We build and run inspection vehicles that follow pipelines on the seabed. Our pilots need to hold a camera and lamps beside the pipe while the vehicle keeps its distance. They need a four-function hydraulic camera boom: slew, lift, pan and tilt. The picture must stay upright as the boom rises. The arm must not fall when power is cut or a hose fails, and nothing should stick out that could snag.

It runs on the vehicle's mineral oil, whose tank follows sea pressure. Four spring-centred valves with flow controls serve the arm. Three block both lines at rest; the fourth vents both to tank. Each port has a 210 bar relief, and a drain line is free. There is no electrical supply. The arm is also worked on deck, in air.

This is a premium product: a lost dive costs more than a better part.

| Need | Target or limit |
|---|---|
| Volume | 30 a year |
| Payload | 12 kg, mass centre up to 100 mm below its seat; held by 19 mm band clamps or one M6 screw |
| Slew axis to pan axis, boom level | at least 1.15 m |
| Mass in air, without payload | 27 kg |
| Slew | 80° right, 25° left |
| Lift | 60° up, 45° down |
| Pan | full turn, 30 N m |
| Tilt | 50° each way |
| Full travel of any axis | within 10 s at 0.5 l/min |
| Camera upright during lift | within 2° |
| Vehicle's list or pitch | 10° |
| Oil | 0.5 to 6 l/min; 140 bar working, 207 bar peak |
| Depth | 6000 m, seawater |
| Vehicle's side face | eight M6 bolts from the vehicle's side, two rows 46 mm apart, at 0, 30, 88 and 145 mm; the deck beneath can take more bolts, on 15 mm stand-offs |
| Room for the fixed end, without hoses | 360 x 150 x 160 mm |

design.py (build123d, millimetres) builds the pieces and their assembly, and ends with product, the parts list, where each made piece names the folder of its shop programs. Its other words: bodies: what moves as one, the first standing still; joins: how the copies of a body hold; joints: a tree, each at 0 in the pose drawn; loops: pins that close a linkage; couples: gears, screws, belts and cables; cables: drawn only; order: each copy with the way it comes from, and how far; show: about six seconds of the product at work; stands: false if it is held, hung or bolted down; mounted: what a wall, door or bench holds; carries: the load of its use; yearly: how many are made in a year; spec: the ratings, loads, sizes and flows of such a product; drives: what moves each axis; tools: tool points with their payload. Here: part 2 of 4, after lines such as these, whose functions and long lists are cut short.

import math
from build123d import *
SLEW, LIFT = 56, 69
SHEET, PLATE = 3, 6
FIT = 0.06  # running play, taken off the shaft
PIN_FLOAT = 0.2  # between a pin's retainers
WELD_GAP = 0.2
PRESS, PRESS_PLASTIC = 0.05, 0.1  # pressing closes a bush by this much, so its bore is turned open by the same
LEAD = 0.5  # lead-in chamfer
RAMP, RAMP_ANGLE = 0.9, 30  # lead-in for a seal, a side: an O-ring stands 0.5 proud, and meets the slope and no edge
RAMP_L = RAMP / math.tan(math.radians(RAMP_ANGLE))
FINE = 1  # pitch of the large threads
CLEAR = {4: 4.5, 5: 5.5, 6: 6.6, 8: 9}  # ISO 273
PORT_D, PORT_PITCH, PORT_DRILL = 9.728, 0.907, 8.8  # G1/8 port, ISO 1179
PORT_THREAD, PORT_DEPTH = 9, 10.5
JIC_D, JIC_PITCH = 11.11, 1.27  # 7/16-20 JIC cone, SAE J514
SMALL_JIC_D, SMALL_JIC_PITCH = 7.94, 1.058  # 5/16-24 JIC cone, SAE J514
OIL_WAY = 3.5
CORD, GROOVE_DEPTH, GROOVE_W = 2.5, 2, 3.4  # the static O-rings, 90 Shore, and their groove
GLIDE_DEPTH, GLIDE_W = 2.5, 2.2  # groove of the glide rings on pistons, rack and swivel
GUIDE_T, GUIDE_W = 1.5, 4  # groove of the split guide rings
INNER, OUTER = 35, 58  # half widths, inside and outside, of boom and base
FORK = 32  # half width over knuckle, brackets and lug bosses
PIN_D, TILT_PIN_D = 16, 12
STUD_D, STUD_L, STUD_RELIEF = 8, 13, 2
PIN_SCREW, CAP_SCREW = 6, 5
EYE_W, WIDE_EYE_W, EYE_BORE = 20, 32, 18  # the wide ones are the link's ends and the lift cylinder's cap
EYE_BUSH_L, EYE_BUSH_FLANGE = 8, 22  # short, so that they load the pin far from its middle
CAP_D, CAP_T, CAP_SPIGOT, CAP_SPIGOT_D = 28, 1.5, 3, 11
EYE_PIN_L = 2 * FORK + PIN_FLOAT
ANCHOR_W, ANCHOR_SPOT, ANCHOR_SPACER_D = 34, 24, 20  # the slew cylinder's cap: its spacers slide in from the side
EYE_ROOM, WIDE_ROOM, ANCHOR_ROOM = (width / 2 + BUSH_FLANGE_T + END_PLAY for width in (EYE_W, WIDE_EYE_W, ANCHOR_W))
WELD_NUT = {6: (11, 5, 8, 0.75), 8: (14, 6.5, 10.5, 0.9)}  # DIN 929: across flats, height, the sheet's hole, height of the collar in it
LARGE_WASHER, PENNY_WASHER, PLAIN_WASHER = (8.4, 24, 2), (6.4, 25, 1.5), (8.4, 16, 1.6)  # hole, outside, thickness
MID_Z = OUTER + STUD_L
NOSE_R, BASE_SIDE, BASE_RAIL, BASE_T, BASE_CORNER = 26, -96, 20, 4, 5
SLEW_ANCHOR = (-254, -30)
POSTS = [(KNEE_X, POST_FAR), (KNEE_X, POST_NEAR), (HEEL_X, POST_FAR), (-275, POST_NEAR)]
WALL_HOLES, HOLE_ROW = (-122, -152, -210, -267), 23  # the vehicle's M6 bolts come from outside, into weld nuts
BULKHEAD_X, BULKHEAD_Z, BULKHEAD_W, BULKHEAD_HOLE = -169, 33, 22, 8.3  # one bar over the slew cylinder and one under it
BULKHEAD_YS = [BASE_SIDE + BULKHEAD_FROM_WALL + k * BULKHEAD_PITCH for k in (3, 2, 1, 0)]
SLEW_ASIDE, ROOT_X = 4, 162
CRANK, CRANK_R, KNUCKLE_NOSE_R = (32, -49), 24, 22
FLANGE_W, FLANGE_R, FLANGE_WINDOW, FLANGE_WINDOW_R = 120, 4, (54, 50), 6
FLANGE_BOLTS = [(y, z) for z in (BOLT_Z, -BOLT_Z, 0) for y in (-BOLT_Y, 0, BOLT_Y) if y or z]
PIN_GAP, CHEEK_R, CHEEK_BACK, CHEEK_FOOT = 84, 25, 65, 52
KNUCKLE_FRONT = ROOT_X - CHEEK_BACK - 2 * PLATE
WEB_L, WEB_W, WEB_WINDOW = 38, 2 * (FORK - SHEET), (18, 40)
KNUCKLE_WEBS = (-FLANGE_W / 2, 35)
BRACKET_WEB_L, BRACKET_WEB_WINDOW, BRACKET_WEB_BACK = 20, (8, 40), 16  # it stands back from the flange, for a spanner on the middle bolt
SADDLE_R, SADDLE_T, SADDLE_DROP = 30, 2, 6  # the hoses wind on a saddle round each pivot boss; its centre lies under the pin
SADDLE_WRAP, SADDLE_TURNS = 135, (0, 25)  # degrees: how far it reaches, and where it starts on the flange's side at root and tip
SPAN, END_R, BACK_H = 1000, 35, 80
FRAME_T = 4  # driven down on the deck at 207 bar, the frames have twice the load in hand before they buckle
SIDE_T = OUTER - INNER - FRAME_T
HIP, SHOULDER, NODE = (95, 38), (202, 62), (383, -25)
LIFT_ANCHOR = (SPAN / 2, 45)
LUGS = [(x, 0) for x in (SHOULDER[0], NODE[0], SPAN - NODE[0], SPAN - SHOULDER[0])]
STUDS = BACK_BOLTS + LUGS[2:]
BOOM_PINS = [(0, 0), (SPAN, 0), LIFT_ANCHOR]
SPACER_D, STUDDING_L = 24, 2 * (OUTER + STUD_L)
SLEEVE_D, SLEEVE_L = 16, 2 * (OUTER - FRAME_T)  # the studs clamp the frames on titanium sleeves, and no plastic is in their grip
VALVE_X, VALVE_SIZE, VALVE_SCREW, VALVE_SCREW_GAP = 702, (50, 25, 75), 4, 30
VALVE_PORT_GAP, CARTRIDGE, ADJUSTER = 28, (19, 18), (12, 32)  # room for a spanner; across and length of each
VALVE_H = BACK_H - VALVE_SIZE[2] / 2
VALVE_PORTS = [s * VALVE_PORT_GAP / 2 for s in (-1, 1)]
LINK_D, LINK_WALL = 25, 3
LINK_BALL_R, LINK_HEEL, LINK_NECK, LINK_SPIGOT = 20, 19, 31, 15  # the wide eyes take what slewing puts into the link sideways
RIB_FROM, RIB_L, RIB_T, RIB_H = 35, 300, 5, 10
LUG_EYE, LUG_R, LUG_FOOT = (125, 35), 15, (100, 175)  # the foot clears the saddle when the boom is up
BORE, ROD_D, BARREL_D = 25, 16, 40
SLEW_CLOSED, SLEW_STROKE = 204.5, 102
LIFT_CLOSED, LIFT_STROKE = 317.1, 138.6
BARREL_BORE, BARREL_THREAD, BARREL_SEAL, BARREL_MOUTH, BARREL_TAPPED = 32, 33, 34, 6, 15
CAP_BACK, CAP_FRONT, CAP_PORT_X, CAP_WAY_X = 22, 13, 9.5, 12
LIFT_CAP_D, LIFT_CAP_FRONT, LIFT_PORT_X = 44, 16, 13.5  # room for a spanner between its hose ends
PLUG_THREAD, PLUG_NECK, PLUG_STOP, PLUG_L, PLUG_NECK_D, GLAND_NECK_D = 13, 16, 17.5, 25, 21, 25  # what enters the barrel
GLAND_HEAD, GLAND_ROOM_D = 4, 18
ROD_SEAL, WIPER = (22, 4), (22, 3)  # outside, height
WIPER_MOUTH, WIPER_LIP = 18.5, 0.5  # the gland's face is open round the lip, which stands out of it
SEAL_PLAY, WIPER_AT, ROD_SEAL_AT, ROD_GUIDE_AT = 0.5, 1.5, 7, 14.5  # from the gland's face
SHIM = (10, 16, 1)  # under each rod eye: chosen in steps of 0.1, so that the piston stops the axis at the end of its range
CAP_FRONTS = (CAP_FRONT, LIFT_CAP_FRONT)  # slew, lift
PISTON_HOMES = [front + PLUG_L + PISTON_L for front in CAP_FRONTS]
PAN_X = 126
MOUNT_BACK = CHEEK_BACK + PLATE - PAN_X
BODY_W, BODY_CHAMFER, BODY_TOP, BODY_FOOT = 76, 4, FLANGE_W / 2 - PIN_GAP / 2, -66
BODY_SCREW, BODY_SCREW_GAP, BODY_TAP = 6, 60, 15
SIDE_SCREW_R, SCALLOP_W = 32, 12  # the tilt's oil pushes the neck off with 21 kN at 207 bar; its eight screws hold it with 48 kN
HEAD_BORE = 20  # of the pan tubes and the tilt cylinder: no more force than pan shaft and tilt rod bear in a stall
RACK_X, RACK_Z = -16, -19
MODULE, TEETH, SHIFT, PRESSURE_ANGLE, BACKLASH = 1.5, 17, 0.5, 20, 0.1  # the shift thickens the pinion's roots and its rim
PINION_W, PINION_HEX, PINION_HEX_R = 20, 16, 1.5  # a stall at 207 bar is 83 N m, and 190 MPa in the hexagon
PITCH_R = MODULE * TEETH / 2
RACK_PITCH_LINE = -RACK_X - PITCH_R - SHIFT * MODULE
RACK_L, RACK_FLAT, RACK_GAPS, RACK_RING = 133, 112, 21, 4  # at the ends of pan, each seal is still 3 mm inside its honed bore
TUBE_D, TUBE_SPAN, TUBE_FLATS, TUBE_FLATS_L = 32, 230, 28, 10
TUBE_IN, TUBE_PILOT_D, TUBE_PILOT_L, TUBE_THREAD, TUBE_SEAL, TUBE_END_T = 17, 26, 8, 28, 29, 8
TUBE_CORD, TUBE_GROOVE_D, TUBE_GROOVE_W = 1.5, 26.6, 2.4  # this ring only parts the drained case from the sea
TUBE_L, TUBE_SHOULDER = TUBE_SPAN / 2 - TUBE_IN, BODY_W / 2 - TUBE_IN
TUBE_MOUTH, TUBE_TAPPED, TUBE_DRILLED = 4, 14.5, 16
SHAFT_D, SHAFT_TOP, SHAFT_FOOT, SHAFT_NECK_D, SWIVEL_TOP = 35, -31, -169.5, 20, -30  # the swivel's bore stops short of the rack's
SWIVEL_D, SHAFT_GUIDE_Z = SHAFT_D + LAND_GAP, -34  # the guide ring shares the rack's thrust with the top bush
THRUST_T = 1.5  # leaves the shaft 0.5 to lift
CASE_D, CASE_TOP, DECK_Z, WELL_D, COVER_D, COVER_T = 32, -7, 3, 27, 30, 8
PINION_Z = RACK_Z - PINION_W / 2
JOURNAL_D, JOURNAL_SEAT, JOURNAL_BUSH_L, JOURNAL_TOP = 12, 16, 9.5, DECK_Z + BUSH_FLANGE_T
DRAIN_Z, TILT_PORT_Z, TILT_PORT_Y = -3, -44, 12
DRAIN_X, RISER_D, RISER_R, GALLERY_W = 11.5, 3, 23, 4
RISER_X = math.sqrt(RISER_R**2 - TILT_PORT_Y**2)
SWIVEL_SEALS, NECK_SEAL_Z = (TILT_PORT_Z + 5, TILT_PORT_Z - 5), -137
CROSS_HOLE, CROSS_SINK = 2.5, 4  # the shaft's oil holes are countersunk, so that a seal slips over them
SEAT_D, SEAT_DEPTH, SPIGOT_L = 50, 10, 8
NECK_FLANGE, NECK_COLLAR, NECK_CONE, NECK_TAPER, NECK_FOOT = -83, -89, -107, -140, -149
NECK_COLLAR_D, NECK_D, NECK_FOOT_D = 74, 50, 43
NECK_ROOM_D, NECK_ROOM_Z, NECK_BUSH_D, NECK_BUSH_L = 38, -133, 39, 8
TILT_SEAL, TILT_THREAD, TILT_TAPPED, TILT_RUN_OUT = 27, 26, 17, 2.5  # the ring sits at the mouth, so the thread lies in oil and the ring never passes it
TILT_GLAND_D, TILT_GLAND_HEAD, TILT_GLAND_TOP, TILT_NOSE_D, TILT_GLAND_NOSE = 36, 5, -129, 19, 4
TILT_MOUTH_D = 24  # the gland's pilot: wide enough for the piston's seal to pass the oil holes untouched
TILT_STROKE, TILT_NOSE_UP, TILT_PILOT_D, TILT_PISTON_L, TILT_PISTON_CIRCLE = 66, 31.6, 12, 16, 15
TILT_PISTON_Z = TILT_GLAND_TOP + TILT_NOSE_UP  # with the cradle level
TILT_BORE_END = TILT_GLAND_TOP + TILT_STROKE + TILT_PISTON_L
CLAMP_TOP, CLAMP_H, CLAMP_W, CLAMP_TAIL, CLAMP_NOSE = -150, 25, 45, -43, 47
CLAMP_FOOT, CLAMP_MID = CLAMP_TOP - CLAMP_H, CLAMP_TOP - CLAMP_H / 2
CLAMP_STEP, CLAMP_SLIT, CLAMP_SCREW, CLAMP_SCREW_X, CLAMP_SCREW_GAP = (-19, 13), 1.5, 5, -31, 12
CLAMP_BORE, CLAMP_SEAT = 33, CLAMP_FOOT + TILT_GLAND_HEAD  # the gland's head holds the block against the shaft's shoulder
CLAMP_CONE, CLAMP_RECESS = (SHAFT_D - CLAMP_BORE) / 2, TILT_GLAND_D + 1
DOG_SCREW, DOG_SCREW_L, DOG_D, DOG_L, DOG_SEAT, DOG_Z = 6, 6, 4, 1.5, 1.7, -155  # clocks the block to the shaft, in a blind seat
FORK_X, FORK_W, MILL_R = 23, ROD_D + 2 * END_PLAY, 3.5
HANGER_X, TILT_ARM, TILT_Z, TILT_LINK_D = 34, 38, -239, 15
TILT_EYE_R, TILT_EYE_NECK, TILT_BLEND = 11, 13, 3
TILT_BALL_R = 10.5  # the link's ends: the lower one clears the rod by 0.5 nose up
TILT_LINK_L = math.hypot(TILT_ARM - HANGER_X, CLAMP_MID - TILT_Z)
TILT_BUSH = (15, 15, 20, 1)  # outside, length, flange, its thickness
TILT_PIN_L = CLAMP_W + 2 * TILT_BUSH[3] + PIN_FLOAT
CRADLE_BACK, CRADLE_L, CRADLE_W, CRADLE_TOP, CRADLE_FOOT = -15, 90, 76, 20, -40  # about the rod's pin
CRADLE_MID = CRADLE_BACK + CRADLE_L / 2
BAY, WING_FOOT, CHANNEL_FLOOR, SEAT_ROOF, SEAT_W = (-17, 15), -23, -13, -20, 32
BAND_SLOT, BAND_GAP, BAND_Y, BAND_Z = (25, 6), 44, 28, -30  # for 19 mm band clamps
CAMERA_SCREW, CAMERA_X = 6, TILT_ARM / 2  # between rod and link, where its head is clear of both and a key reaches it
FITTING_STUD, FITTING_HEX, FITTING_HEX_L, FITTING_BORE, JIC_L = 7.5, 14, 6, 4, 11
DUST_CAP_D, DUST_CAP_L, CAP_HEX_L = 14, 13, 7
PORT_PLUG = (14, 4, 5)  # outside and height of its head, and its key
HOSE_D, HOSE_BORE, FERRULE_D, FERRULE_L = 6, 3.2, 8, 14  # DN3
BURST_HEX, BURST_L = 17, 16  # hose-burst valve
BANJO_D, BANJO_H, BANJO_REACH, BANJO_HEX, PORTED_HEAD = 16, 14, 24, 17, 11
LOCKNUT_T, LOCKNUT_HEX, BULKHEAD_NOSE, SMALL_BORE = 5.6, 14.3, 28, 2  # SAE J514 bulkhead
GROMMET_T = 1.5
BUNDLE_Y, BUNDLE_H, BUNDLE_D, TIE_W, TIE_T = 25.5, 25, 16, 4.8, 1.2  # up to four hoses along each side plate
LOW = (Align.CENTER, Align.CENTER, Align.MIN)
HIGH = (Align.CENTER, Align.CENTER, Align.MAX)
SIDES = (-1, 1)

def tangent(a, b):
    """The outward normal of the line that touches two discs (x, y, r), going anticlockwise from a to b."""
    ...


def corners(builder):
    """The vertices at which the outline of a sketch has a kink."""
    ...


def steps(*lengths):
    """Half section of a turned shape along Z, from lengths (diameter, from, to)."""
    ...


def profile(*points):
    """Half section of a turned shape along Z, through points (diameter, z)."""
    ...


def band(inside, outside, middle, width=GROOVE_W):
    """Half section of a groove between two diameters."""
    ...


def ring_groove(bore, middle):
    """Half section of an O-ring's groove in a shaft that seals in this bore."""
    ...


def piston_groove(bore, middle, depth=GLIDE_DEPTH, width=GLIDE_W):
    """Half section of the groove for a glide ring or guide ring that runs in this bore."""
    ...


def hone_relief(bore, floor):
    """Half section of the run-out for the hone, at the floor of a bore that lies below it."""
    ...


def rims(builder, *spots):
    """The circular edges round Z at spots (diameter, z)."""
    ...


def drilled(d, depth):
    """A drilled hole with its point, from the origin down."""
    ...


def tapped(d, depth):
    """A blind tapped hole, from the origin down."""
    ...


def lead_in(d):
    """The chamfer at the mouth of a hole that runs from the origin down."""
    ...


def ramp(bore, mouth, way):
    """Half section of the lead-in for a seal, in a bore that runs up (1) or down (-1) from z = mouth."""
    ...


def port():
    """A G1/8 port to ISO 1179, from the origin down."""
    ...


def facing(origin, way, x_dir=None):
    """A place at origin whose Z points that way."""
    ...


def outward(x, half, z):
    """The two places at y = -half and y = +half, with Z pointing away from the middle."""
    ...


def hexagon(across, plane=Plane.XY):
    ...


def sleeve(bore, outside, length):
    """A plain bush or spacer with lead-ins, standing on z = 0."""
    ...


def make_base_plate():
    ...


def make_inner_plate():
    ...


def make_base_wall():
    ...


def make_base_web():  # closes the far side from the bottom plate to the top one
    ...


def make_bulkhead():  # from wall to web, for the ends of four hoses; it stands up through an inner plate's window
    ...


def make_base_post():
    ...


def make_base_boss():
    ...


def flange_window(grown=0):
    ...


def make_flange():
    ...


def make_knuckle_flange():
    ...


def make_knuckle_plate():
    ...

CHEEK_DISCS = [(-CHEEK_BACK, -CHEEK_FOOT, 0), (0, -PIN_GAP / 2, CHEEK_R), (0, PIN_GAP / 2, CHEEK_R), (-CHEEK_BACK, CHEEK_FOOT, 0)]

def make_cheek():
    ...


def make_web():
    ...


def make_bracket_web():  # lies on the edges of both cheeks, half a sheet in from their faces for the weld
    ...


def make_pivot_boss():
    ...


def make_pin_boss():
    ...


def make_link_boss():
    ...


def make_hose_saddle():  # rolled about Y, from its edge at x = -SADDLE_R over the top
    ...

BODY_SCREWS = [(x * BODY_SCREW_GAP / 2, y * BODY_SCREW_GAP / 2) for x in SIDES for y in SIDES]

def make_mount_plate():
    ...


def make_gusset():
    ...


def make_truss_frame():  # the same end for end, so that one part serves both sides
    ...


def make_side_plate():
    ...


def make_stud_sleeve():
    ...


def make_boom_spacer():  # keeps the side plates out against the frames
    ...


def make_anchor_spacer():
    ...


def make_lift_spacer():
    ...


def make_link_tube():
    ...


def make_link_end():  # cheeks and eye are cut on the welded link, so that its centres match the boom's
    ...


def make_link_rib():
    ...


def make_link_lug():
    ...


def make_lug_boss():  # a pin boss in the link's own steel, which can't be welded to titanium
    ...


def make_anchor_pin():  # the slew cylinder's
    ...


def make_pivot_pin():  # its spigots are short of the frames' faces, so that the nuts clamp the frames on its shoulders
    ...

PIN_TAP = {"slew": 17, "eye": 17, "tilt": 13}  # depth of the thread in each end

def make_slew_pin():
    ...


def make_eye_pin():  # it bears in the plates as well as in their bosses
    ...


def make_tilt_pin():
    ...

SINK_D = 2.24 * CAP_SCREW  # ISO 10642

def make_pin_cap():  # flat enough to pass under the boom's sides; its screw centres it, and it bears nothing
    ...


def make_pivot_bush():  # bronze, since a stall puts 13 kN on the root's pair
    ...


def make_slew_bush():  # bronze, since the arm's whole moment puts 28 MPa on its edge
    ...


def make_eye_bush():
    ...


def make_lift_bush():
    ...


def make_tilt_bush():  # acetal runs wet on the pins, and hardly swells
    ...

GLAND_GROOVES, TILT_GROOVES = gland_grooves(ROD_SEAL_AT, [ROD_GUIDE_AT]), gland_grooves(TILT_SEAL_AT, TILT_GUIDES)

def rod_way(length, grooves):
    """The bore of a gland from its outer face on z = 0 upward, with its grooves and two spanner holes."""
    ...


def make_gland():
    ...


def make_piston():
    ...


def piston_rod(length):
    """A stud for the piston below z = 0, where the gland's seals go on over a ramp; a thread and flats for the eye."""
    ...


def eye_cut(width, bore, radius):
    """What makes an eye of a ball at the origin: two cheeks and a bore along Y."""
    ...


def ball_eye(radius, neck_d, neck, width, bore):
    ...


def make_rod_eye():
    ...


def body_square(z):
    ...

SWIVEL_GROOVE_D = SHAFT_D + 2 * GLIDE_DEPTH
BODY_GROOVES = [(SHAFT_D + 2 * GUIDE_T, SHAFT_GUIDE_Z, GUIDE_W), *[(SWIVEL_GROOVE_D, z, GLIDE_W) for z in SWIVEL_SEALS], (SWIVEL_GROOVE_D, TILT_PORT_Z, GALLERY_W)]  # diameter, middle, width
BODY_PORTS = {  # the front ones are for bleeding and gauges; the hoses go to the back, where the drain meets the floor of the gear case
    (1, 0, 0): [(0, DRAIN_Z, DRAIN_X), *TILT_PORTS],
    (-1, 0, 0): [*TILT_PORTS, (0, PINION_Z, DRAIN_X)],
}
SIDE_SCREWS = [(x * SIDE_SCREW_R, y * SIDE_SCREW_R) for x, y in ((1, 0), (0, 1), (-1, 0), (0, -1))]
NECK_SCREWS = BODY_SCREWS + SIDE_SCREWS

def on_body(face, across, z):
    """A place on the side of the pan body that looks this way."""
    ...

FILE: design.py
def make_pan_body():
    half, seat, cover = BODY_W / 2, BODY_FOOT + SEAT_DEPTH, BODY_TOP - COVER_T
    with BuildPart() as body:
        extrude(body_square(BODY_FOOT), BODY_TOP - BODY_FOOT)
        # neck seat, swivel, gear case, top bearing and cover seat
        revolve(steps((SEAT_D, BODY_FOOT, seat), (SWIVEL_D, seat, SWIVEL_TOP), (CASE_D, SWIVEL_TOP, CASE_TOP), (JOURNAL_SEAT, CASE_TOP, DECK_Z), (WELL_D, DECK_Z, cover), (COVER_D, cover, BODY_TOP)), Axis.Z, mode=Mode.SUBTRACT)
        chamfer(rims(body, (SWIVEL_D, seat), (JOURNAL_SEAT, DECK_Z)), LEAD)
        for mouth in ((SEAT_D, BODY_FOOT, 1), (COVER_D, BODY_TOP, -1)):
            revolve(ramp(*mouth), Axis.Z, mode=Mode.SUBTRACT)
        for d, z, width in BODY_GROOVES:
            revolve(band(0, d, z, width), Axis.Z, mode=Mode.SUBTRACT)
        with Locations(*outward(RACK_X, half, RACK_Z)):
            for d, depth in ((TUBE_SEAL, TUBE_MOUTH), (TUBE_THREAD, TUBE_TAPPED), (TUBE_THREAD - FINE, TUBE_DRILLED), (TUBE_PILOT_D, TUBE_SHOULDER), (HEAD_BORE, half)):
                Cylinder(d / 2, depth, align=HIGH, mode=Mode.SUBTRACT)
            add(lead_in(TUBE_SEAL), mode=Mode.SUBTRACT)
        with Locations(*outward(RACK_X, TUBE_IN, RACK_Z)):
            add(lead_in(HEAD_BORE), mode=Mode.SUBTRACT)
        for face, ports in BODY_PORTS.items():
            for across, z, reach in ports:
                with Locations(on_body(face, across, z)):
                    add(port(), mode=Mode.SUBTRACT)
                    add(drilled(OIL_WAY, half - reach), mode=Mode.SUBTRACT)
        with Locations((DRAIN_X, 0, DECK_Z)):
            Cylinder(RISER_D / 2, DECK_Z - CASE_TOP, align=HIGH, mode=Mode.SUBTRACT)
        with Locations(*[facing((s * RISER_X, TILT_PORT_Y, seat), (0, 0, -1)) for s in SIDES]):
            add(drilled(RISER_D, TILT_PORT_Z - seat), mode=Mode.SUBTRACT)
        with Locations(*[(*p, BODY_TOP) for p in BODY_SCREWS], *[facing((*p, BODY_FOOT), (0, 0, -1)) for p in NECK_SCREWS]):
            add(tapped(BODY_SCREW, BODY_TAP), mode=Mode.SUBTRACT)
    return body.part


NECK_RING_Z = BODY_FOOT + SPIGOT_L / 2


def make_pan_neck():
    top, bush = BODY_FOOT + SPIGOT_L, NECK_FOOT + NECK_BUSH_L
    with BuildPart() as neck:
        revolve(profile((0, NECK_FOOT), (NECK_FOOT_D, NECK_FOOT), (NECK_D, NECK_TAPER), (NECK_D, NECK_CONE), (NECK_COLLAR_D, NECK_COLLAR), (NECK_COLLAR_D, NECK_FLANGE), (0, NECK_FLANGE)), Axis.Z)
        with BuildSketch(Plane.XY.offset(NECK_FLANGE)):  # room for the heads of the middle screws
            with PolarLocations(SIDE_SCREW_R + SCALLOP_W / 2, len(SIDE_SCREWS)):
                SlotCenterToCenter(SCALLOP_W, SCALLOP_W)
        extrude(amount=NECK_CONE - NECK_FLANGE, mode=Mode.SUBTRACT)
        extrude(body_square(NECK_FLANGE), BODY_FOOT - NECK_FLANGE)
        revolve(steps((SEAT_D - FIT, BODY_FOOT, top)), Axis.Z)
        revolve(ring_groove(SEAT_D, NECK_RING_Z), Axis.Z, mode=Mode.SUBTRACT)
        # oil runs down between neck and shaft to the tilt piston's rod side
        revolve(steps((NECK_ROOM_D, NECK_ROOM_Z, top), (SWIVEL_D, bush, NECK_ROOM_Z), (NECK_BUSH_D, NECK_FOOT, bush)), Axis.Z, mode=Mode.SUBTRACT)
        revolve(band(0, SWIVEL_GROOVE_D, NECK_SEAL_Z, GLIDE_W), Axis.Z, mode=Mode.SUBTRACT)
        chamfer(rims(neck, (SEAT_D - FIT, top), (NECK_ROOM_D, top), (SWIVEL_D, NECK_ROOM_Z), (NECK_BUSH_D, NECK_FOOT)), LEAD)
        with Locations(*NECK_SCREWS):
            Hole(CLEAR[BODY_SCREW] / 2)
    return neck.part


def make_neck_bush():  # the shaft's lower bearing: once pressed, it is the shaft's nominal size
    return sleeve(SHAFT_D + PRESS_PLASTIC, NECK_BUSH_D + PRESS_PLASTIC, NECK_BUSH_L)


def make_pan_cover():  # the mount plate keeps it in, and oil at the drain port lifts it out
    with BuildPart() as cover:
        Cylinder((COVER_D - FIT) / 2, COVER_T, align=LOW)
        chamfer(cover.edges().filter_by(GeomType.CIRCLE), LEAD)
        revolve(ring_groove(COVER_D, COVER_T / 2), Axis.Z, mode=Mode.SUBTRACT)
    return cover.part


def make_pan_tube():
    groove, floor = TUBE_SHOULDER - TUBE_GROOVE_W, TUBE_L - TUBE_END_T
    with BuildPart() as tube:
        revolve(steps((TUBE_PILOT_D - FIT, 0, TUBE_PILOT_L), (TUBE_THREAD, TUBE_PILOT_L, groove), (TUBE_GROOVE_D, groove, TUBE_SHOULDER), (TUBE_D, TUBE_SHOULDER, TUBE_L)), Axis.Z)
        revolve(steps((HEAD_BORE, 0, floor), (PORT_D, floor, TUBE_L)), Axis.Z, mode=Mode.SUBTRACT)
        revolve(hone_relief(HEAD_BORE, floor), Axis.Z, mode=Mode.SUBTRACT)
        chamfer(rims(tube, (TUBE_PILOT_D - FIT, 0), (TUBE_THREAD, TUBE_PILOT_L)), LEAD)
        chamfer(rims(tube, (TUBE_D, TUBE_L)), 2 * LEAD)
        revolve(ramp(HEAD_BORE, 0, 1), Axis.Z, mode=Mode.SUBTRACT)
        with Locations(*outward(0, TUBE_FLATS / 2, TUBE_L)):
            Box(TUBE_D, 2 * TUBE_FLATS_L, TUBE_D, align=LOW, mode=Mode.SUBTRACT)
    return tube.part


TOOTH_PITCH = math.pi * MODULE


def make_rack():  # a piston at each end
    tip, root = RACK_PITCH_LINE + MODULE, RACK_PITCH_LINE - 1.25 * MODULE
    half_gap = lambda x: TOOTH_PITCH / 4 + BACKLASH / 2 + (x - RACK_PITCH_LINE) * math.tan(math.radians(PRESSURE_ANGLE))
    with BuildPart() as rack:
        Cylinder((HEAD_BORE - FIT) / 2, RACK_L)
        chamfer(rack.edges().filter_by(GeomType.CIRCLE), LEAD)
        for s in SIDES:
            revolve(piston_groove(HEAD_BORE, s * (RACK_L / 2 - RACK_RING)), Axis.Z, mode=Mode.SUBTRACT)
        with Locations((tip, 0, 0)):
            Box(HEAD_BORE, HEAD_BORE, RACK_FLAT, align=(Align.MIN, Align.CENTER, Align.CENTER), mode=Mode.SUBTRACT)
        with BuildSketch(Plane.XZ):
            with GridLocations(0, TOOTH_PITCH, 1, RACK_GAPS):
                Polygon((root, -half_gap(root)), (tip, -half_gap(tip)), (tip, half_gap(tip)), (root, half_gap(root)), align=None)
        extrude(amount=HEAD_BORE, both=True, mode=Mode.SUBTRACT)
    return rack.part


def pinion_seat(play=0):
    with BuildSketch() as seat:
        add(hexagon(PINION_HEX - play))
        fillet(seat.vertices(), PINION_HEX_R)
    return seat.sketch


def make_pinion():  # case-hardened, in oil: a stall at 207 bar puts up to 970 MPa on its roots, half of what they bear
    pressure = math.radians(PRESSURE_ANGLE)
    base, tip, root = PITCH_R * math.cos(pressure), PITCH_R + (SHIFT + 1) * MODULE, PITCH_R + (SHIFT - 1.25) * MODULE
    involute = lambda angle: math.tan(angle) - angle
    half_tooth = lambda r: (TOOTH_PITCH / 4 + SHIFT * MODULE * math.tan(pressure) - BACKLASH / 2) / PITCH_R + involute(pressure) - involute(math.acos(min(base / r, 1)))
    flank = lambda r, s: (r * math.cos(half_tooth(r)), s * r * math.sin(half_tooth(r)))
    radii = [base + (tip - base) * k / 5 for k in range(6)]
    with BuildSketch() as tooth:
        with BuildLine():
            for s in SIDES:
                Line((0, 0), flank(base, s))
                Spline(*[flank(r, s) for r in radii])
            ThreePointArc(flank(tip, -1), (tip, 0), flank(tip, 1))
        make_face()
    with BuildPart() as pinion:
        with BuildSketch() as wheel:
            Circle(root)
            with PolarLocations(0, TEETH):
                add(tooth.sketch)
            fillet([v for v in corners(wheel) if math.hypot(v.X, v.Y) < root + 0.01], 0.2 * MODULE)
        extrude(amount=PINION_W)
        extrude(pinion_seat(), PINION_W, mode=Mode.SUBTRACT)
    return pinion.part


def make_thrust_washer():
    with BuildPart() as washer:
        Cylinder(EYE_BUSH_FLANGE / 2, THRUST_T, align=LOW)
        Hole((JOURNAL_D + WELD_GAP) / 2)
    return washer.part


ROD_SIDE_Z = TILT_GLAND_TOP - TILT_GLAND_NOSE / 2
TILT_THREAD_Z = (CLAMP_SEAT + LEAD + BARREL_MOUTH, SHAFT_FOOT + TILT_TAPPED - TILT_RUN_OUT)  # the gland's; the shaft's goes further, so that the gland tightens on its head
TILT_RING_Z, TILT_CORE_Z = TILT_THREAD_Z[0] - GROOVE_W / 2, SHAFT_FOOT + TILT_TAPPED + TILT_RUN_OUT


def make_pan_shaft():  # it is also the tilt cylinder
    shoulder, d = CLAMP_TOP - FIT / 2, SHAFT_D - FIT
    with BuildPart() as shaft:
        revolve(profile((0, SHAFT_FOOT), (CLAMP_BORE - FIT, SHAFT_FOOT), (CLAMP_BORE - FIT, shoulder - CLAMP_CONE), (d, shoulder), (d, SHAFT_TOP - RAMP_L), (d - 2 * RAMP, SHAFT_TOP), (0, SHAFT_TOP)), Axis.Z)
        revolve(steps((SHAFT_NECK_D, SHAFT_TOP, PINION_Z), (JOURNAL_D - FIT, PINION_Z, JOURNAL_TOP)), Axis.Z)
        extrude(pinion_seat(FIT).moved(Pos(0, 0, PINION_Z)), PINION_W)
        bores = ((TILT_SEAL, TILT_THREAD_Z[0]), (TILT_THREAD, SHAFT_FOOT + TILT_TAPPED), (TILT_THREAD - FINE, TILT_CORE_Z), (TILT_MOUTH_D, TILT_GLAND_TOP), (HEAD_BORE, TILT_BORE_END))
        revolve(steps(*[(bore, SHAFT_FOOT, end) for bore, end in bores]), Axis.Z, mode=Mode.SUBTRACT)
        for bore, mouth in ((TILT_SEAL, SHAFT_FOOT), (HEAD_BORE, TILT_GLAND_TOP)):
            revolve(ramp(bore, mouth, 1), Axis.Z, mode=Mode.SUBTRACT)
        revolve(hone_relief(HEAD_BORE, TILT_BORE_END), Axis.Z, mode=Mode.SUBTRACT)
        revolve(profile((0, TILT_CORE_Z), (TILT_THREAD - FINE, TILT_CORE_Z), (TILT_MOUTH_D, TILT_CORE_Z + LEAD), (0, TILT_CORE_Z + LEAD)), Axis.Z, mode=Mode.SUBTRACT)
        chamfer(rims(shaft, (CLAMP_BORE - FIT, SHAFT_FOOT), (JOURNAL_D - FIT, JOURNAL_TOP)), LEAD)
        with Locations(facing((0, 0, TILT_BORE_END), (0, 0, -1))):
            add(drilled(TILT_PILOT_D, TILT_PORT_Z + CROSS_HOLE - TILT_BORE_END), mode=Mode.SUBTRACT)
        with Locations(*[facing((s * (SHAFT_D - FIT) / 2, 0, z), (s, 0, 0)) for z in (TILT_PORT_Z, ROD_SIDE_Z) for s in SIDES]):
            CounterSinkHole(CROSS_HOLE / 2, CROSS_SINK / 2, SHAFT_D / 2, 90)
        with Locations(facing((0, CLAMP_BORE / 2 - DOG_SEAT, DOG_Z), (0, 1, 0))):
            Cylinder(DOG_D / 2, SHAFT_D, align=LOW, mode=Mode.SUBTRACT)
        with Locations((0, 0, JOURNAL_TOP)):
            add(tapped(PIN_SCREW, PIN_TAP["tilt"]), mode=Mode.SUBTRACT)
    return shaft.part


def make_tilt_gland():  # two guide rings, since the rod carries the camera's side loads
    (start, end), nose = TILT_THREAD_Z, TILT_GLAND_TOP - TILT_GLAND_NOSE
    with BuildPart() as gland:
        revolve(steps((TILT_GLAND_D, CLAMP_FOOT, CLAMP_SEAT), (TILT_SEAL - FIT, CLAMP_SEAT, start), (TILT_THREAD, start, end), (TILT_MOUTH_D - FIT, end, nose), (TILT_NOSE_D, nose, TILT_GLAND_TOP)), Axis.Z)
        revolve(ring_groove(TILT_SEAL, TILT_RING_Z), Axis.Z, mode=Mode.SUBTRACT)
        with Locations((0, 0, CLAMP_FOOT)):
            add(rod_way(TILT_GLAND_TOP - CLAMP_FOOT, TILT_GROOVES), mode=Mode.SUBTRACT)
        chamfer(rims(gland, (TILT_GLAND_D, CLAMP_FOOT), (TILT_THREAD, end), (TILT_MOUTH_D - FIT, nose)), LEAD)
    return gland.part


TILT_ROD_L = TILT_PISTON_Z - TILT_Z - TILT_EYE_NECK


def make_tilt_rod():
    return piston_rod(TILT_ROD_L)


def make_tilt_eye():  # screwed into the rod, which is then plain bar that can be ground through
    return ball_eye(TILT_EYE_R, TILT_LINK_D, TILT_EYE_NECK, ROD_D, TILT_PIN_D)


def make_tilt_link():
    eyes = [(0, 0, z) for z in (0, TILT_LINK_L)]
    with BuildPart() as link:
        Cylinder(TILT_LINK_D / 2, TILT_LINK_L, align=LOW)
        with Locations(*eyes):
            Sphere(TILT_BALL_R)
        fillet([e for e in link.edges().filter_by(GeomType.CIRCLE) if abs(2 * e.radius - TILT_LINK_D) < 1e-3], TILT_BLEND)
        with Locations(*eyes):
            add(eye_cut(ROD_D, TILT_PIN_D, TILT_BALL_R), mode=Mode.SUBTRACT)
    return link.part


CLAMP_SCREWS = [(CLAMP_SCREW_X, s * CLAMP_SCREW_GAP / 2) for s in SIDES]


def clamp_outline(radius=MILL_R):
    half, (step_x, step_y), fork = CLAMP_W / 2, CLAMP_STEP, FORK_W / 2
    inside = [(FORK_X, -fork), (FORK_X, fork), CLAMP_STEP]
    with BuildSketch() as sketch:
        Polygon((CLAMP_TAIL, -half), (CLAMP_NOSE, -half), (CLAMP_NOSE, -fork), *inside[:2], (CLAMP_NOSE, fork), (CLAMP_NOSE, half), (step_x, half), CLAMP_STEP, (CLAMP_TAIL, step_y), align=None)
        fillet([v for v in sketch.vertices() if any(math.dist((v.X, v.Y), p) < 0.01 for p in inside)], radius)
    return sketch.sketch


def make_clamp_block():  # about the middle of its height
    with BuildPart() as block:
        extrude(clamp_outline(), CLAMP_H / 2, both=True)
        revolve(steps((CLAMP_BORE, -CLAMP_H / 2, CLAMP_H / 2), (CLAMP_RECESS, -CLAMP_H / 2, CLAMP_SEAT - CLAMP_MID)), Axis.Z, mode=Mode.SUBTRACT)
        chamfer(rims(block, (CLAMP_BORE, CLAMP_H / 2)), CLAMP_CONE)
        with Locations(facing((0, 0, DOG_Z - CLAMP_MID), (0, 1, 0))):
            Cylinder(DOG_SCREW / 2, CLAMP_W, align=LOW, mode=Mode.SUBTRACT)
        Box(-CLAMP_TAIL, CLAMP_SLIT, CLAMP_H, align=(Align.MAX, Align.CENTER, Align.CENTER), mode=Mode.SUBTRACT)
        with Locations(*[facing((x, 0, z), (0, 1, 0)) for x, z in CLAMP_SCREWS]):
            Cylinder(CLEAR[CLAMP_SCREW] / 2, CLAMP_W, align=LOW, mode=Mode.SUBTRACT)
            Cylinder(CLAMP_SCREW / 2, CLAMP_W, align=HIGH, mode=Mode.SUBTRACT)
        with Locations(facing((HANGER_X, 0, 0), (0, 1, 0))):
            Hole(TILT_BUSH[0] / 2)
        with Locations(*outward(HANGER_X, CLAMP_W / 2, 0)):
            add(lead_in(TILT_BUSH[0]), mode=Mode.SUBTRACT)
    return block.part


BAND_X = [CRADLE_MID + s * BAND_GAP / 2 for s in SIDES]


def make_cradle():  # a seat for the camera below, and one for a lamp on each side
    core, wing = CLAMP_W / 2, CRADLE_W / 2
    half_section = [(0, SEAT_ROOF), (SEAT_W / 2, SEAT_ROOF), (SEAT_W / 2, CRADLE_FOOT), (core, CRADLE_FOOT), (core, WING_FOOT), (wing, WING_FOOT), (wing, BAY[0]), (core, BAY[0]), (core, BAY[1]), (wing, BAY[1]), (wing, CRADLE_TOP), (FORK_W / 2, CRADLE_TOP), (FORK_W / 2, CHANNEL_FLOOR), (0, CHANNEL_FLOOR)]
    with BuildPart() as cradle:
        with BuildSketch(Plane.YZ.offset(CRADLE_BACK)):
            Polygon(*half_section, align=None)
            mirror(about=Plane.YZ)
        extrude(amount=CRADLE_L)
        with BuildSketch():
            with Locations(*[(x, s * BAND_Y) for x in BAND_X for s in SIDES]):
                SlotOverall(*BAND_SLOT)
        extrude(amount=-CRADLE_FOOT, both=True, mode=Mode.SUBTRACT)
        with BuildSketch(Plane.XZ):
            with Locations(*[(x, BAND_Z) for x in BAND_X]):
                SlotOverall(*BAND_SLOT)
            with Locations((0, 0), (TILT_ARM, 0)):
                Circle(TILT_BUSH[0] / 2)
        extrude(amount=wing, both=True, mode=Mode.SUBTRACT)
        with Locations(*outward(0, core, 0), *outward(TILT_ARM, core, 0)):
            add(lead_in(TILT_BUSH[0]), mode=Mode.SUBTRACT)
        with Locations((CAMERA_X, 0)):
            Hole(CLEAR[CAMERA_SCREW] / 2)
    return cradle.part


# ================================================================ bought parts
def socket_screw(d, length, head, key):
    """head: its outline as (diameter, z) from the shank outward to the top."""
    top = head[-1][1]
    with BuildPart() as screw:
        revolve(profile((0, -length), (d - 1, -length), (d, LEAD - length), *head, (0, top)), Axis.Z)
        extrude(hexagon(key, Plane.XY.offset(top)), -0.4 * d, mode=Mode.SUBTRACT)
    return screw.part


def make_cap_screw(d, length):  # ISO 4762
    head = {4: 7, 5: 8.5, 6: 10}[d]
    return socket_screw(d, length, [(d, 0), (head, 0), (head, 0.9 * d), (head - 0.2 * d, d)], d - 1)


def make_button_screw():  # ISO 7380 M6x12
    return socket_screw(PIN_SCREW, 12, [(PIN_SCREW, 0), (10.5, 0), (10.5, 0.5), (9.5, 1.3), (7.5, 2.5), (4.8, 3.3)], 4)


def make_sunk_screw():  # ISO 10642 M5x16
    return socket_screw(CAP_SCREW, 16, [(CAP_SCREW, (CAP_SCREW - SINK_D) / 2), (SINK_D, 0)], 3)


def make_dog_screw():  # ISO 4028 M6x6 with the short dog, from the shoulder above its dog on z = 0
    with BuildPart() as screw:
        revolve(steps((DOG_D - FIT, -DOG_L, 0), (DOG_SCREW, 0, DOG_SCREW_L - DOG_L)), Axis.Z)
        extrude(hexagon(DOG_SCREW / 2, Plane.XY.offset(DOG_SCREW_L - DOG_L)), -DOG_SCREW / 2, mode=Mode.SUBTRACT)
    return screw.part


def make_weld_nut(d):
    across, height, hole, collar = WELD_NUT[d]
    with BuildPart() as nut:
        extrude(hexagon(across), height - collar)
        Cylinder((hole - FIT) / 2, collar, align=HIGH)
        Hole(d / 2)
    return nut.part


def make_flange_bolt():  # ISO 4017 M8x25
    with BuildPart() as bolt:
        Cylinder(STUD_D / 2, 25, align=HIGH)
        chamfer(rims(bolt, (STUD_D, -25)), LEAD)
        extrude(hexagon(13), 5.3)
    return bolt.part


def make_lock_nut():  # ISO 7040 M8
    with BuildPart() as nut:
        extrude(hexagon(13), 6.8)
        revolve(profile((0, 6.8), (12.2, 6.8), (10.4, 9.2), (0, 9.2)), Axis.Z)
        Hole(STUD_D / 2)
    return nut.part


def make_washer(hole, outside, thickness):
    with BuildPart() as washer:
        Cylinder(outside / 2, thickness, align=LOW)
        Hole(hole / 2)
    return washer.part


def make_studding():
    with BuildPart() as stud:
        Cylinder(STUD_D / 2, STUDDING_L, align=HIGH)
        chamfer(stud.edges().filter_by(GeomType.CIRCLE), LEAD)
    return stud.part


def make_o_ring(bore, cord=CORD):
    with BuildPart() as ring:
        Torus((bore + cord) / 2, cord / 2)
    return ring.part


def make_glide_ring(floor, face):
    """A slipper ring on its rubber energiser, from its groove's floor to the face that it runs on, and beyond as it is before fitting."""
    at = lambda across, along: (floor + across * (face - floor), along * GLIDE_W)
    half = [(0, 0.12), (0.3, 0.43), (0.9, 0.43), (1.15, 0.15)]
    with BuildPart() as ring:
        revolve(profile(*[at(a, -b) for a, b in half], *[at(a, b) for a, b in half[::-1]]), Axis.Z)
    return ring.part


def make_guide_ring(bore, outside):
    with BuildPart() as ring:
        Cylinder(outside / 2, GUIDE_W - PIN_FLOAT)
        Hole(bore / 2)
        Box(outside, GUIDE_T, GUIDE_W, align=(Align.MIN, Align.CENTER, Align.CENTER), mode=Mode.SUBTRACT)
    return ring.part


def make_rod_seal():
    """A U-cup: its heel on z = 0, its lips toward +z and spread as they are before fitting."""
    inside, (outside, height) = ROD_D - FIT, ROD_SEAL
    at = lambda across, up: (inside + across * (outside - inside), up * height)
    with BuildPart() as seal:
        revolve(profile(at(0.03, 0), at(0.97, 0), at(1, 0.4), at(1.1, 0.8), at(0.92, 1), at(0.7, 1), at(0.5, 0.55), at(0.3, 1), at(0.08, 1), at(-0.1, 0.8), at(0, 0.4)), Axis.Z)
    return seal.part


def make_wiper():
    """Its heel on z = 0; its lip leans in, as it is before fitting, and stands out of the gland."""
    inside, (outside, height) = ROD_D - FIT, WIPER
    tip = height + SEAL_PLAY + WIPER_AT + WIPER_LIP
    at = lambda across, z: (inside + across * (outside - inside), z)
    with BuildPart() as wiper:
        revolve(profile(at(0.1, 0), at(0.97, 0), at(1.06, height / 2), at(0.97, height), at(0.38, height), at(0.12, tip), at(-0.1, tip), at(0, height)), Axis.Z)
    return wiper.part


SUPPLY_PORTS = [facing((-VALVE_SIZE[0] / 2, VALVE_SIZE[1] / 2, z), (-1, 0, 0), (0, 1, 0)) for z in VALVE_PORTS]
LOAD_PORTS = [facing((0, VALVE_SIZE[1], z), (0, 1, 0), (-1, 0, 0)) for z in VALVE_PORTS]


def make_valve():  # about the middle of the face that lies on the side plate; it holds the boom, brakes it on the way down, and relieves the cylinder
    length, thick, high = VALVE_SIZE
    with BuildPart() as valve:
        Box(length, thick, high, align=(Align.CENTER, Align.MIN, Align.CENTER))
        for z in VALVE_PORTS:  # its two cartridges
            face = Plane((length / 2, thick / 2, z), z_dir=(1, 0, 0))
            extrude(hexagon(CARTRIDGE[0], face), CARTRIDGE[1])
            with Locations(face):
                Cylinder(ADJUSTER[0] / 2, ADJUSTER[1], align=LOW)
        with Locations(*SUPPLY_PORTS, *LOAD_PORTS):
            add(port(), mode=Mode.SUBTRACT)
        with Locations(*[facing((s * VALVE_SCREW_GAP / 2, 0, 0), (0, 1, 0)) for s in SIDES]):
            Hole(VALVE_SCREW / 2)
    return valve.part


def jic_nose(start, length=JIC_L, d=JIC_D):
    """Half section of a JIC thread with its 37 degree cone."""
    tip = {JIC_D: FITTING_BORE, SMALL_JIC_D: SMALL_BORE}[d] + 1
    cone = (d - tip) / 2 / math.tan(math.radians(37))
    return profile((0, start), (d, start), (d, start + length - cone), (tip, start + length), (0, start + length))


def make_adaptor():
    with BuildPart() as adaptor:
        Cylinder(PORT_D / 2, FITTING_STUD, align=HIGH)
        extrude(hexagon(FITTING_HEX), FITTING_HEX_L)
        revolve(jic_nose(FITTING_HEX_L), Axis.Z)
        Hole(FITTING_BORE / 2)
    return adaptor.part


def make_hose_end():
    with BuildPart() as end:
        revolve(steps((PORT_D, -FITTING_STUD, 0), (FERRULE_D, 0, FITTING_HEX_L + FERRULE_L)), Axis.Z)
        extrude(hexagon(FITTING_HEX), FITTING_HEX_L)
        Hole(HOSE_BORE / 2)
    return end.part


def make_burst_valve():  # its plate shuts on a flow that only a burst hose draws
    with BuildPart() as valve:
        Cylinder(PORT_D / 2, FITTING_STUD, align=HIGH)
        extrude(hexagon(BURST_HEX), BURST_L)
        with Locations((0, 0, BURST_L)):
            add(port(), mode=Mode.SUBTRACT)
        Hole(FITTING_BORE / 2)
    return valve.part


def make_banjo_end(ported=False):  # on the port's face at z = 0, with its hose along X; a ported one takes a plug in the head of its bolt
    top = BANJO_H + (PORTED_HEAD if ported else FITTING_HEX_L)
    with BuildPart() as end:
        revolve(steps((PORT_D, -FITTING_STUD, 0), (BANJO_D, 0, BANJO_H)), Axis.Z)
        extrude(hexagon(BANJO_HEX, Plane.XY.offset(BANJO_H)), top - BANJO_H)
        with Locations(facing((0, 0, BANJO_H / 2), (1, 0, 0))):
            Cylinder(FERRULE_D / 2, BANJO_REACH, align=LOW)
            Cylinder(HOSE_BORE / 2, BANJO_REACH, align=LOW, mode=Mode.SUBTRACT)
        revolve(steps((FITTING_BORE, -FITTING_STUD, top if ported else BANJO_H)), Axis.Z, mode=Mode.SUBTRACT)
        if ported:
            revolve(steps((PORT_D, top - PORT_THREAD, top)), Axis.Z, mode=Mode.SUBTRACT)
    return end.part


def make_bulkhead_end():
    with BuildPart() as end:
        revolve(jic_nose(0, BULKHEAD_NOSE, SMALL_JIC_D), Axis.Z)
        extrude(hexagon(LOCKNUT_HEX), -FITTING_HEX_L)
        Cylinder(FERRULE_D / 2, FITTING_HEX_L + FERRULE_L, align=HIGH)
        Hole(SMALL_BORE / 2)
    return end.part


def make_bulkhead_nut():
    with BuildPart() as nut:
        extrude(hexagon(LOCKNUT_HEX), LOCKNUT_T)
        Hole(SMALL_JIC_D / 2)
    return nut.part

def make_port_plug():  # low, so that nothing snags; on deck an elbow for bleeding or a gauge takes its place
    outside, height, key = PORT_PLUG
    with BuildPart() as plug:
        revolve(steps((PORT_D, -FITTING_STUD, 0), (outside, 0, height)), Axis.Z)
        chamfer(rims(plug, (outside, height)), LEAD)
        extrude(hexagon(key, Plane.XY.offset(height)), -key, mode=Mode.SUBTRACT)
    return plug.part


def make_dust_cap(d):
    outside = DUST_CAP_D + d - JIC_D
    with BuildPart() as cap:
        revolve(profile((0, 0), (outside, 0), (outside, 3), (outside - 1.5, DUST_CAP_L - 1), (outside - 3, DUST_CAP_L), (0, DUST_CAP_L)), Axis.Z)
        revolve(jic_nose(0, d=d), Axis.Z, mode=Mode.SUBTRACT)
    return cap.part


def make_blue_cap():  # AN929-4: it seals on the cone
    with BuildPart() as cap:
        add(make_dust_cap(JIC_D))
        extrude(hexagon(LOCKNUT_HEX), CAP_HEX_L)
        revolve(jic_nose(0), Axis.Z, mode=Mode.SUBTRACT)
    return cap.part


def make_grommet():  # lines the window through a pair of flanges
    with BuildPart() as grommet:
        extrude(flange_window(GROMMET_T), PLATE + GROMMET_T, both=True)
        extrude(flange_window(2 * GROMMET_T), PLATE, both=True, mode=Mode.SUBTRACT)
        extrude(flange_window(), PLATE, both=True)
        extrude(flange_window(-GROMMET_T), PLATE + GROMMET_T, both=True, mode=Mode.SUBTRACT)
    return grommet.part


def make_hose_tie(post, drop):  # one loop round a spacer along Z, the other loosely round the hoses along X
    with BuildPart() as tie:
        with Locations((0, drop / 2, 0)):
            Box(TIE_W - 1, drop, TIE_W - 1)
        for place, d in ((Location(), post), (facing((0, drop, 0), (1, 0, 0)), BUNDLE_D)):
            with Locations(place):
                Cylinder(d / 2 + TIE_T, TIE_W)
                Cylinder(d / 2, TIE_W, mode=Mode.SUBTRACT)
    return tie.part


# ================================================================ where things stand
X, Y, Z = (1, 0, 0), (0, 1, 0), (0, 0, 1)
BACK, NEAR, DOWN = (-1, 0, 0), (0, -1, 0), (0, 0, -1)


def spot(place, *point):
    return tuple((place * Pos(*point)).position)


def way(place, *direction):
    return tuple((Vector(spot(place, *direction)) - place.position).normalized())


def upright(y):
    """For a flat piece that stands in the arm's plane, with its thickness from y toward -y."""
    return Location((0, y, 0), (90, 0, 0))


def above_and_below(x, y, half):
    return [facing((x, y, s * half), (0, 0, s), X) for s in SIDES]


def aimed(start, end, pin):
    """A place at start whose Z points at end and whose Y lies along pin."""
    along = Vector(end) - Vector(start)
    return facing(start, along, Vector(pin).cross(along))


BASE = Location((0, SLEW_ASIDE, MID_Z), (0, 0, SLEW))
KNUCKLE = Location((0, SLEW_ASIDE, MID_Z))
ROOT = Location((ROOT_X, 0, MID_Z))
BOOM = Location(spot(ROOT, 0, 0, PIN_GAP / 2), (0, -LIFT, 0))
LINK = Location(spot(ROOT, 0, 0, -PIN_GAP / 2), (0, -LIFT, 0))
TIP = Location(Vector(spot(BOOM, SPAN, 0, 0)) - (0, 0, PIN_GAP / 2), (0, 0, 180))
HEAD = Location(Vector(spot(BOOM, SPAN, 0, 0)) + (PAN_X, 0, 0))
BRACKETS = (ROOT, TIP)

SLEW_EYE, LIFT_EYE = spot(KNUCKLE, *CRANK, 0), spot(LINK, LUG_EYE[0], 0, LUG_EYE[1])
SLEW_RAM = aimed(spot(BASE, *SLEW_ANCHOR, 0), SLEW_EYE, Z)
LIFT_RAM = aimed(spot(BOOM, LIFT_ANCHOR[0], 0, LIFT_ANCHOR[1]), LIFT_EYE, Y)
SLEW_OUT = math.dist(SLEW_RAM.position, SLEW_EYE) - SLEW_CLOSED
LIFT_OUT = math.dist(LIFT_RAM.position, LIFT_EYE) - LIFT_CLOSED
RAMS = (SLEW_RAM, LIFT_RAM)
PISTONS = [*[ram * Pos(0, 0, home + out) for ram, home, out in zip(RAMS, PISTON_HOMES, (SLEW_OUT, LIFT_OUT))], HEAD * facing((0, 0, TILT_PISTON_Z), DOWN, X)]
ROD_EYES = [SLEW_RAM * Pos(0, 0, SLEW_CLOSED + SLEW_OUT), LIFT_RAM * Pos(0, 0, LIFT_CLOSED + LIFT_OUT)]
GLANDS = [ram * facing((0, 0, home + stroke + PLUG_L), DOWN, X) for ram, home, stroke in zip(RAMS, PISTON_HOMES, (SLEW_STROKE, LIFT_STROKE))]
GLAND_FACES = [*[gland * Pos(0, 0, -GLAND_HEAD) for gland in GLANDS], HEAD * Pos(0, 0, CLAMP_FOOT)]
PLUGS = [*[ram * Pos(0, 0, front) for ram, front in zip(RAMS, CAP_FRONTS)], *GLANDS]
LINK_ENDS = [LINK * facing((0, 0, 0), X, DOWN), LINK * facing((SPAN, 0, 0), BACK, Z)]

# Pins have Z along their axis: crank, root, tip, lug; then slew anchor, root, tip, lift anchor
EYE_PINS = [KNUCKLE * Pos(*CRANK), *[b * facing((0, 0, -PIN_GAP / 2), way(b, *Y), X) for b in BRACKETS], LINK * facing((LUG_EYE[0], 0, LUG_EYE[1]), Y, X)]
PIVOT_PINS = [BASE * Pos(*SLEW_ANCHOR), *[BOOM * facing((x, 0, h), Y, X) for x, h in BOOM_PINS]]
EYES = list(zip([*EYE_PINS, PIVOT_PINS[0]], (EYE_W, WIDE_EYE_W, WIDE_EYE_W, EYE_W, ANCHOR_W)))
PIVOTS = [KNUCKLE, *PIVOT_PINS[1:3]]
CROSS_STUDS = [BOOM * facing((x, 0, h), Y, X) for x, h in STUDS]
TILT_PINS = [HEAD * facing((x, 0, z), Y, X) for x, z in ((HANGER_X, CLAMP_MID), (0, TILT_Z), (TILT_ARM, TILT_Z))]
FLANGE_JOINTS = [b * facing((-CHEEK_BACK - PLATE, 0, 0), X, Y) for b in BRACKETS]  # Z points into the bracket
FLANGE_STUDS = [j * Pos(*p) * turn for j, turn in zip(FLANGE_JOINTS, (Rot(180, 0, 0), Rot(0, 0, 0))) for p in FLANGE_BOLTS]  # Z points to the nut
WELDED_STUDS = FLANGE_STUDS[6:8]
NUTTED_STUDS = FLANGE_STUDS[:6] + FLANGE_STUDS[8:]
WALL_NUTS = [BASE * facing((x, BASE_SIDE, s * HOLE_ROW), Y, X) for x in WALL_HOLES for s in SIDES]
WEB_SLOPE = math.degrees(tangent(CHEEK_DISCS[2], CHEEK_DISCS[3])) % 360 - 90
PAN_TUBES = [HEAD * place for place in outward(RACK_X, TUBE_IN, RACK_Z)]
RACK = HEAD * facing((RACK_X, 0, RACK_Z), Y, X)
PINION = HEAD * Location((0, 0, PINION_Z), (0, 0, 180))
VALVE = BOOM * Pos(VALVE_X, -INNER, VALVE_H)
SADDLES = [b * Pos(0, 0, PIN_GAP / 2 - SADDLE_DROP) for b in BRACKETS]
BULKHEADS = [BASE * facing((BULKHEAD_X + SHEET, 0, 0), BACK, Y), BASE * facing((BULKHEAD_X, 0, 0), X, Y)]
BULKHEAD_PLACES = [*[(y, -BULKHEAD_Z) for y in BULKHEAD_YS], *[(y, BULKHEAD_Z) for y in BULKHEAD_YS[1:]]]
BULKHEAD_ENDS = [BASE * facing((BULKHEAD_X + SHEET, *place), BACK, Y) for place in BULKHEAD_PLACES]
RAM_PORTS = [[ram * facing((s * x, 0, -CAP_BACK), DOWN, Y) for s in SIDES] for ram, x in zip(RAMS, (CAP_PORT_X, LIFT_PORT_X))]
FRONT_PORTS, BACK_PORTS = ([HEAD * on_body(face, across, z) for across, z, _ in ports] for face, ports in BODY_PORTS.items())
HOSE_ENDS = [RAM_PORTS[1][0], RAM_PORTS[1][1] * Pos(0, 0, BURST_L), *[VALVE * p for p in SUPPLY_PORTS], *BACK_PORTS]  # lift cylinder, valve, tilt, drain
PAN_PORTS = [HEAD * facing((RACK_X, s * TUBE_SPAN / 2, RACK_Z), (0, s, 0), DOWN) for s in SIDES]
BANJO_PORTS = [*[VALVE * p for p in LOAD_PORTS], *PAN_PORTS]  # X points along the hose
GAUGE_PORTS = [*FRONT_PORTS, *[p * Pos(0, 0, BANJO_H + PORTED_HEAD) for p in PAN_PORTS]]
BLUE_CAPS = [p * Pos(0, 0, FITTING_HEX_L) for p in RAM_PORTS[0]]
DOG = HEAD * facing((0, CLAMP_BORE / 2, DOG_Z), Y, X)
LONG_TIES = [BOOM * facing((SHOULDER[0], s * BUNDLE_Y, SHOULDER[1]), Y, X) for s in SIDES]
SHORT_TIES = [BOOM * facing((LUGS[2][0], s * BUNDLE_Y, 0), Y, BACK) for s in SIDES]


def both_ends(places, half):
    """Places at both ends of pins, with Z pointing outward."""
    return [place * end for place in places for end in above_and_below(0, 0, half)]


if __name__ == "__main__":
    base_plate, inner_plate, bulkhead, link_boss, hose_saddle = make_base_plate(), make_inner_plate(), make_bulkhead(), make_link_boss(), make_hose_saddle()
    base_post, base_boss, flange, web, bracket_web = make_base_post(), make_base_boss(), make_flange(), make_web(), make_bracket_web()
    knuckle_plate, cheek, pivot_boss, pin_boss, gusset = make_knuckle_plate(), make_cheek(), make_pivot_boss(), make_pin_boss(), make_gusset()
    truss_frame, side_plate, stud_sleeve, boom_spacer = make_truss_frame(), make_side_plate(), make_stud_sleeve(), make_boom_spacer()
    anchor_spacer, lift_spacer, lift_bush = make_anchor_spacer(), make_lift_spacer(), make_lift_bush()
    link_end, link_lug, lug_boss, pivot_pin, eye_pin, tilt_pin, pin_cap = make_link_end(), make_link_lug(), make_lug_boss(), make_pivot_pin(), make_eye_pin(), make_tilt_pin(), make_pin_cap()
    slew_bush, pivot_bush, eye_bush, tilt_bush = make_slew_bush(), make_pivot_bush(), make_eye_bush(), make_tilt_bush()
    gland, piston, rod_eye, pan_tube = make_gland(), make_piston(), make_rod_eye(), make_pan_tube()
    large_washer, penny_washer, plain_washer, shim = make_washer(*LARGE_WASHER), make_washer(*PENNY_WASHER), make_washer(*PLAIN_WASHER), make_washer(*SHIM)
    lock_nut, flange_bolt, studding, sunk_screw, button_screw = make_lock_nut(), make_flange_bolt(), make_studding(), make_sunk_screw(), make_button_screw()
    slew_screw, valve_screw, mount_screw = make_cap_screw(PIN_SCREW, 16), make_cap_screw(VALVE_SCREW, 30), make_cap_screw(BODY_SCREW, 16)
    neck_screw, clamp_screw, wall_nut, knuckle_nut = make_cap_screw(BODY_SCREW, 30), make_cap_screw(CLAMP_SCREW, 35), make_weld_nut(6), make_weld_nut(STUD_D)
    liner_ring, barrel_ring, cover_ring, neck_ring, mouth_ring = (make_o_ring(bore - 2 * GROOVE_DEPTH) for bore in (BORE, BARREL_SEAL, COVER_D, SEAT_D, TILT_SEAL))
    piston_seal, head_seal = (make_glide_ring(bore - 2 * GLIDE_DEPTH, bore) for bore in (BORE, HEAD_BORE))
    swivel_seal, rod_seal, wiper, tube_ring = make_glide_ring(SWIVEL_GROOVE_D, SHAFT_D - FIT), make_rod_seal(), make_wiper(), make_o_ring(TUBE_GROOVE_D, TUBE_CORD)
    piston_guide, rod_guide = make_guide_ring(BORE - 2 * GUIDE_T, BORE - FIT), make_guide_ring(ROD_D, ROD_D + 2 * GUIDE_T)
    adaptor, hose_end, bulkhead_end, bulkhead_nut, blue_cap, small_cap = make_adaptor(), make_hose_end(), make_bulkhead_end(), make_bulkhead_nut(), make_blue_cap(), make_dust_cap(SMALL_JIC_D)
    banjo_end, ported_banjo, port_plug = make_banjo_end(), make_banjo_end(ported=True), make_port_plug()
    grommet, long_tie, short_tie = make_grommet(), make_hose_tie(SPACER_D, SHOULDER[1] - BUNDLE_H), make_hose_tie(SPACER_D, BUNDLE_H)
    retainers = [*both_ends(TILT_PINS, TILT_PIN_L / 2), HEAD * Pos(0, 0, JOURNAL_TOP)]

    assembly = Compound(children=[
        *[BASE * Pos(0, 0, z) * base_plate for z in (-OUTER, OUTER - BASE_T)],  # Base plate
        *[BASE * Pos(0, 0, z) * inner_plate for z in (-INNER - BASE_T, INNER)],  # Inner plate
        BASE * upright(BASE_SIDE) * make_base_wall(),  # Base wall-1
        BASE * upright(NOSE_R) * make_base_web(),  # Base web-1
        *[p * bulkhead for p in BULKHEADS],  # Bulkhead
        *[BASE * Pos(*p) * base_post for p in POSTS],  # Base post
        *[p * base_boss for p in both_ends([BASE, PIVOT_PINS[0]], INNER + BASE_T)],  # Base boss
        FLANGE_JOINTS[0] * Pos(0, 0, -PLATE) * make_knuckle_flange(),  # Knuckle flange-1
        *[p * flange for p in (*FLANGE_JOINTS, FLANGE_JOINTS[1] * Pos(0, 0, -PLATE))],  # Flange
        *[KNUCKLE * Pos(0, 0, z) * knuckle_plate for z in (-FORK, FORK - SHEET)],  # Knuckle plate
        *[b * upright(y) * cheek for b in BRACKETS for y in (SHEET - FORK, FORK)],  # Cheek
        *[Pos(KNUCKLE_FRONT - WEB_L, 0, MID_Z) * upright(y + SHEET) * web for y in KNUCKLE_WEBS],  # Web
        *[b * Rot(turn, 0, 0) * Location((-CHEEK_BACK, 0, CHEEK_FOOT), (0, -WEB_SLOPE, 0)) * Pos(BRACKET_WEB_BACK, 0) * bracket_web for b in BRACKETS for turn in (180, 0)],  # Bracket web
        *[p * Pos(0, 0, -FORK) * pivot_boss for p in PIVOTS],  # Pivot boss
        *[p * pin_boss for p in both_ends(EYE_PINS[:1], EYE_ROOM)],  # Pin boss
        *[p * lug_boss for p in both_ends(EYE_PINS[3:], EYE_ROOM + SHEET)],  # Lug boss
        *[p * link_boss for p in both_ends(EYE_PINS[1:3], WIDE_ROOM)],  # Link boss
        *[p * Rot(0, turn, 0) * hose_saddle for p, turn in zip(SADDLES, SADDLE_TURNS)],  # Hose saddle
        HEAD * Pos(0, 0, BODY_TOP) * make_mount_plate(),  # Mount plate-1
        *[HEAD * Pos(MOUNT_BACK, 0, BODY_TOP + PLATE) * upright(y) * gusset for y in (-FLANGE_W / 2, FLANGE_W / 2 + SHEET)],  # Gusset
        *[BOOM * upright(y) * truss_frame for y in (FRAME_T - OUTER, OUTER)],  # Truss frame
        *[BOOM * upright(y) * side_plate for y in (-INNER, INNER + SIDE_T)],  # Side plate
        *[p * Pos(0, 0, -SLEEVE_L / 2) * stud_sleeve for p in CROSS_STUDS],  # Stud sleeve
        *[p * Pos(0, 0, -INNER) * boom_spacer for p in CROSS_STUDS],  # Boom spacer
        *[p * anchor_spacer for p in both_ends(PIVOT_PINS[:1], ANCHOR_ROOM)],  # Anchor spacer
        *[p * lift_spacer for p in both_ends(PIVOT_PINS[3:], WIDE_ROOM)],  # Lift spacer
        LINK_ENDS[0] * Pos(0, 0, LINK_NECK) * make_link_tube(),  # Link tube-1
        *[p * link_end for p in LINK_ENDS],  # Link end
        LINK * Pos(RIB_FROM, 0, -(LINK_D + RIB_H) / 2) * make_link_rib(),  # Link rib-1
        *[LINK * upright(y) * link_lug for y in (-EYE_ROOM, EYE_ROOM + SHEET)],  # Link lug
        BASE * make_slew_pin(),  # Slew pin-1
        PIVOT_PINS[0] * make_anchor_pin(),  # Anchor pin-1
        *[p * pivot_pin for p in PIVOT_PINS[1:]],  # Pivot pin
        *[p * eye_pin for p in EYE_PINS],  # Eye pin
        *[p * pin_cap for p in both_ends(EYE_PINS, EYE_PIN_L / 2 - CAP_SPIGOT)],  # Pin cap
        *[p * slew_bush for p in both_ends(PIVOTS[:1], FORK)],  # Slew bush
        *[p * pivot_bush for p in both_ends(PIVOTS[1:], FORK)],  # Pivot bush
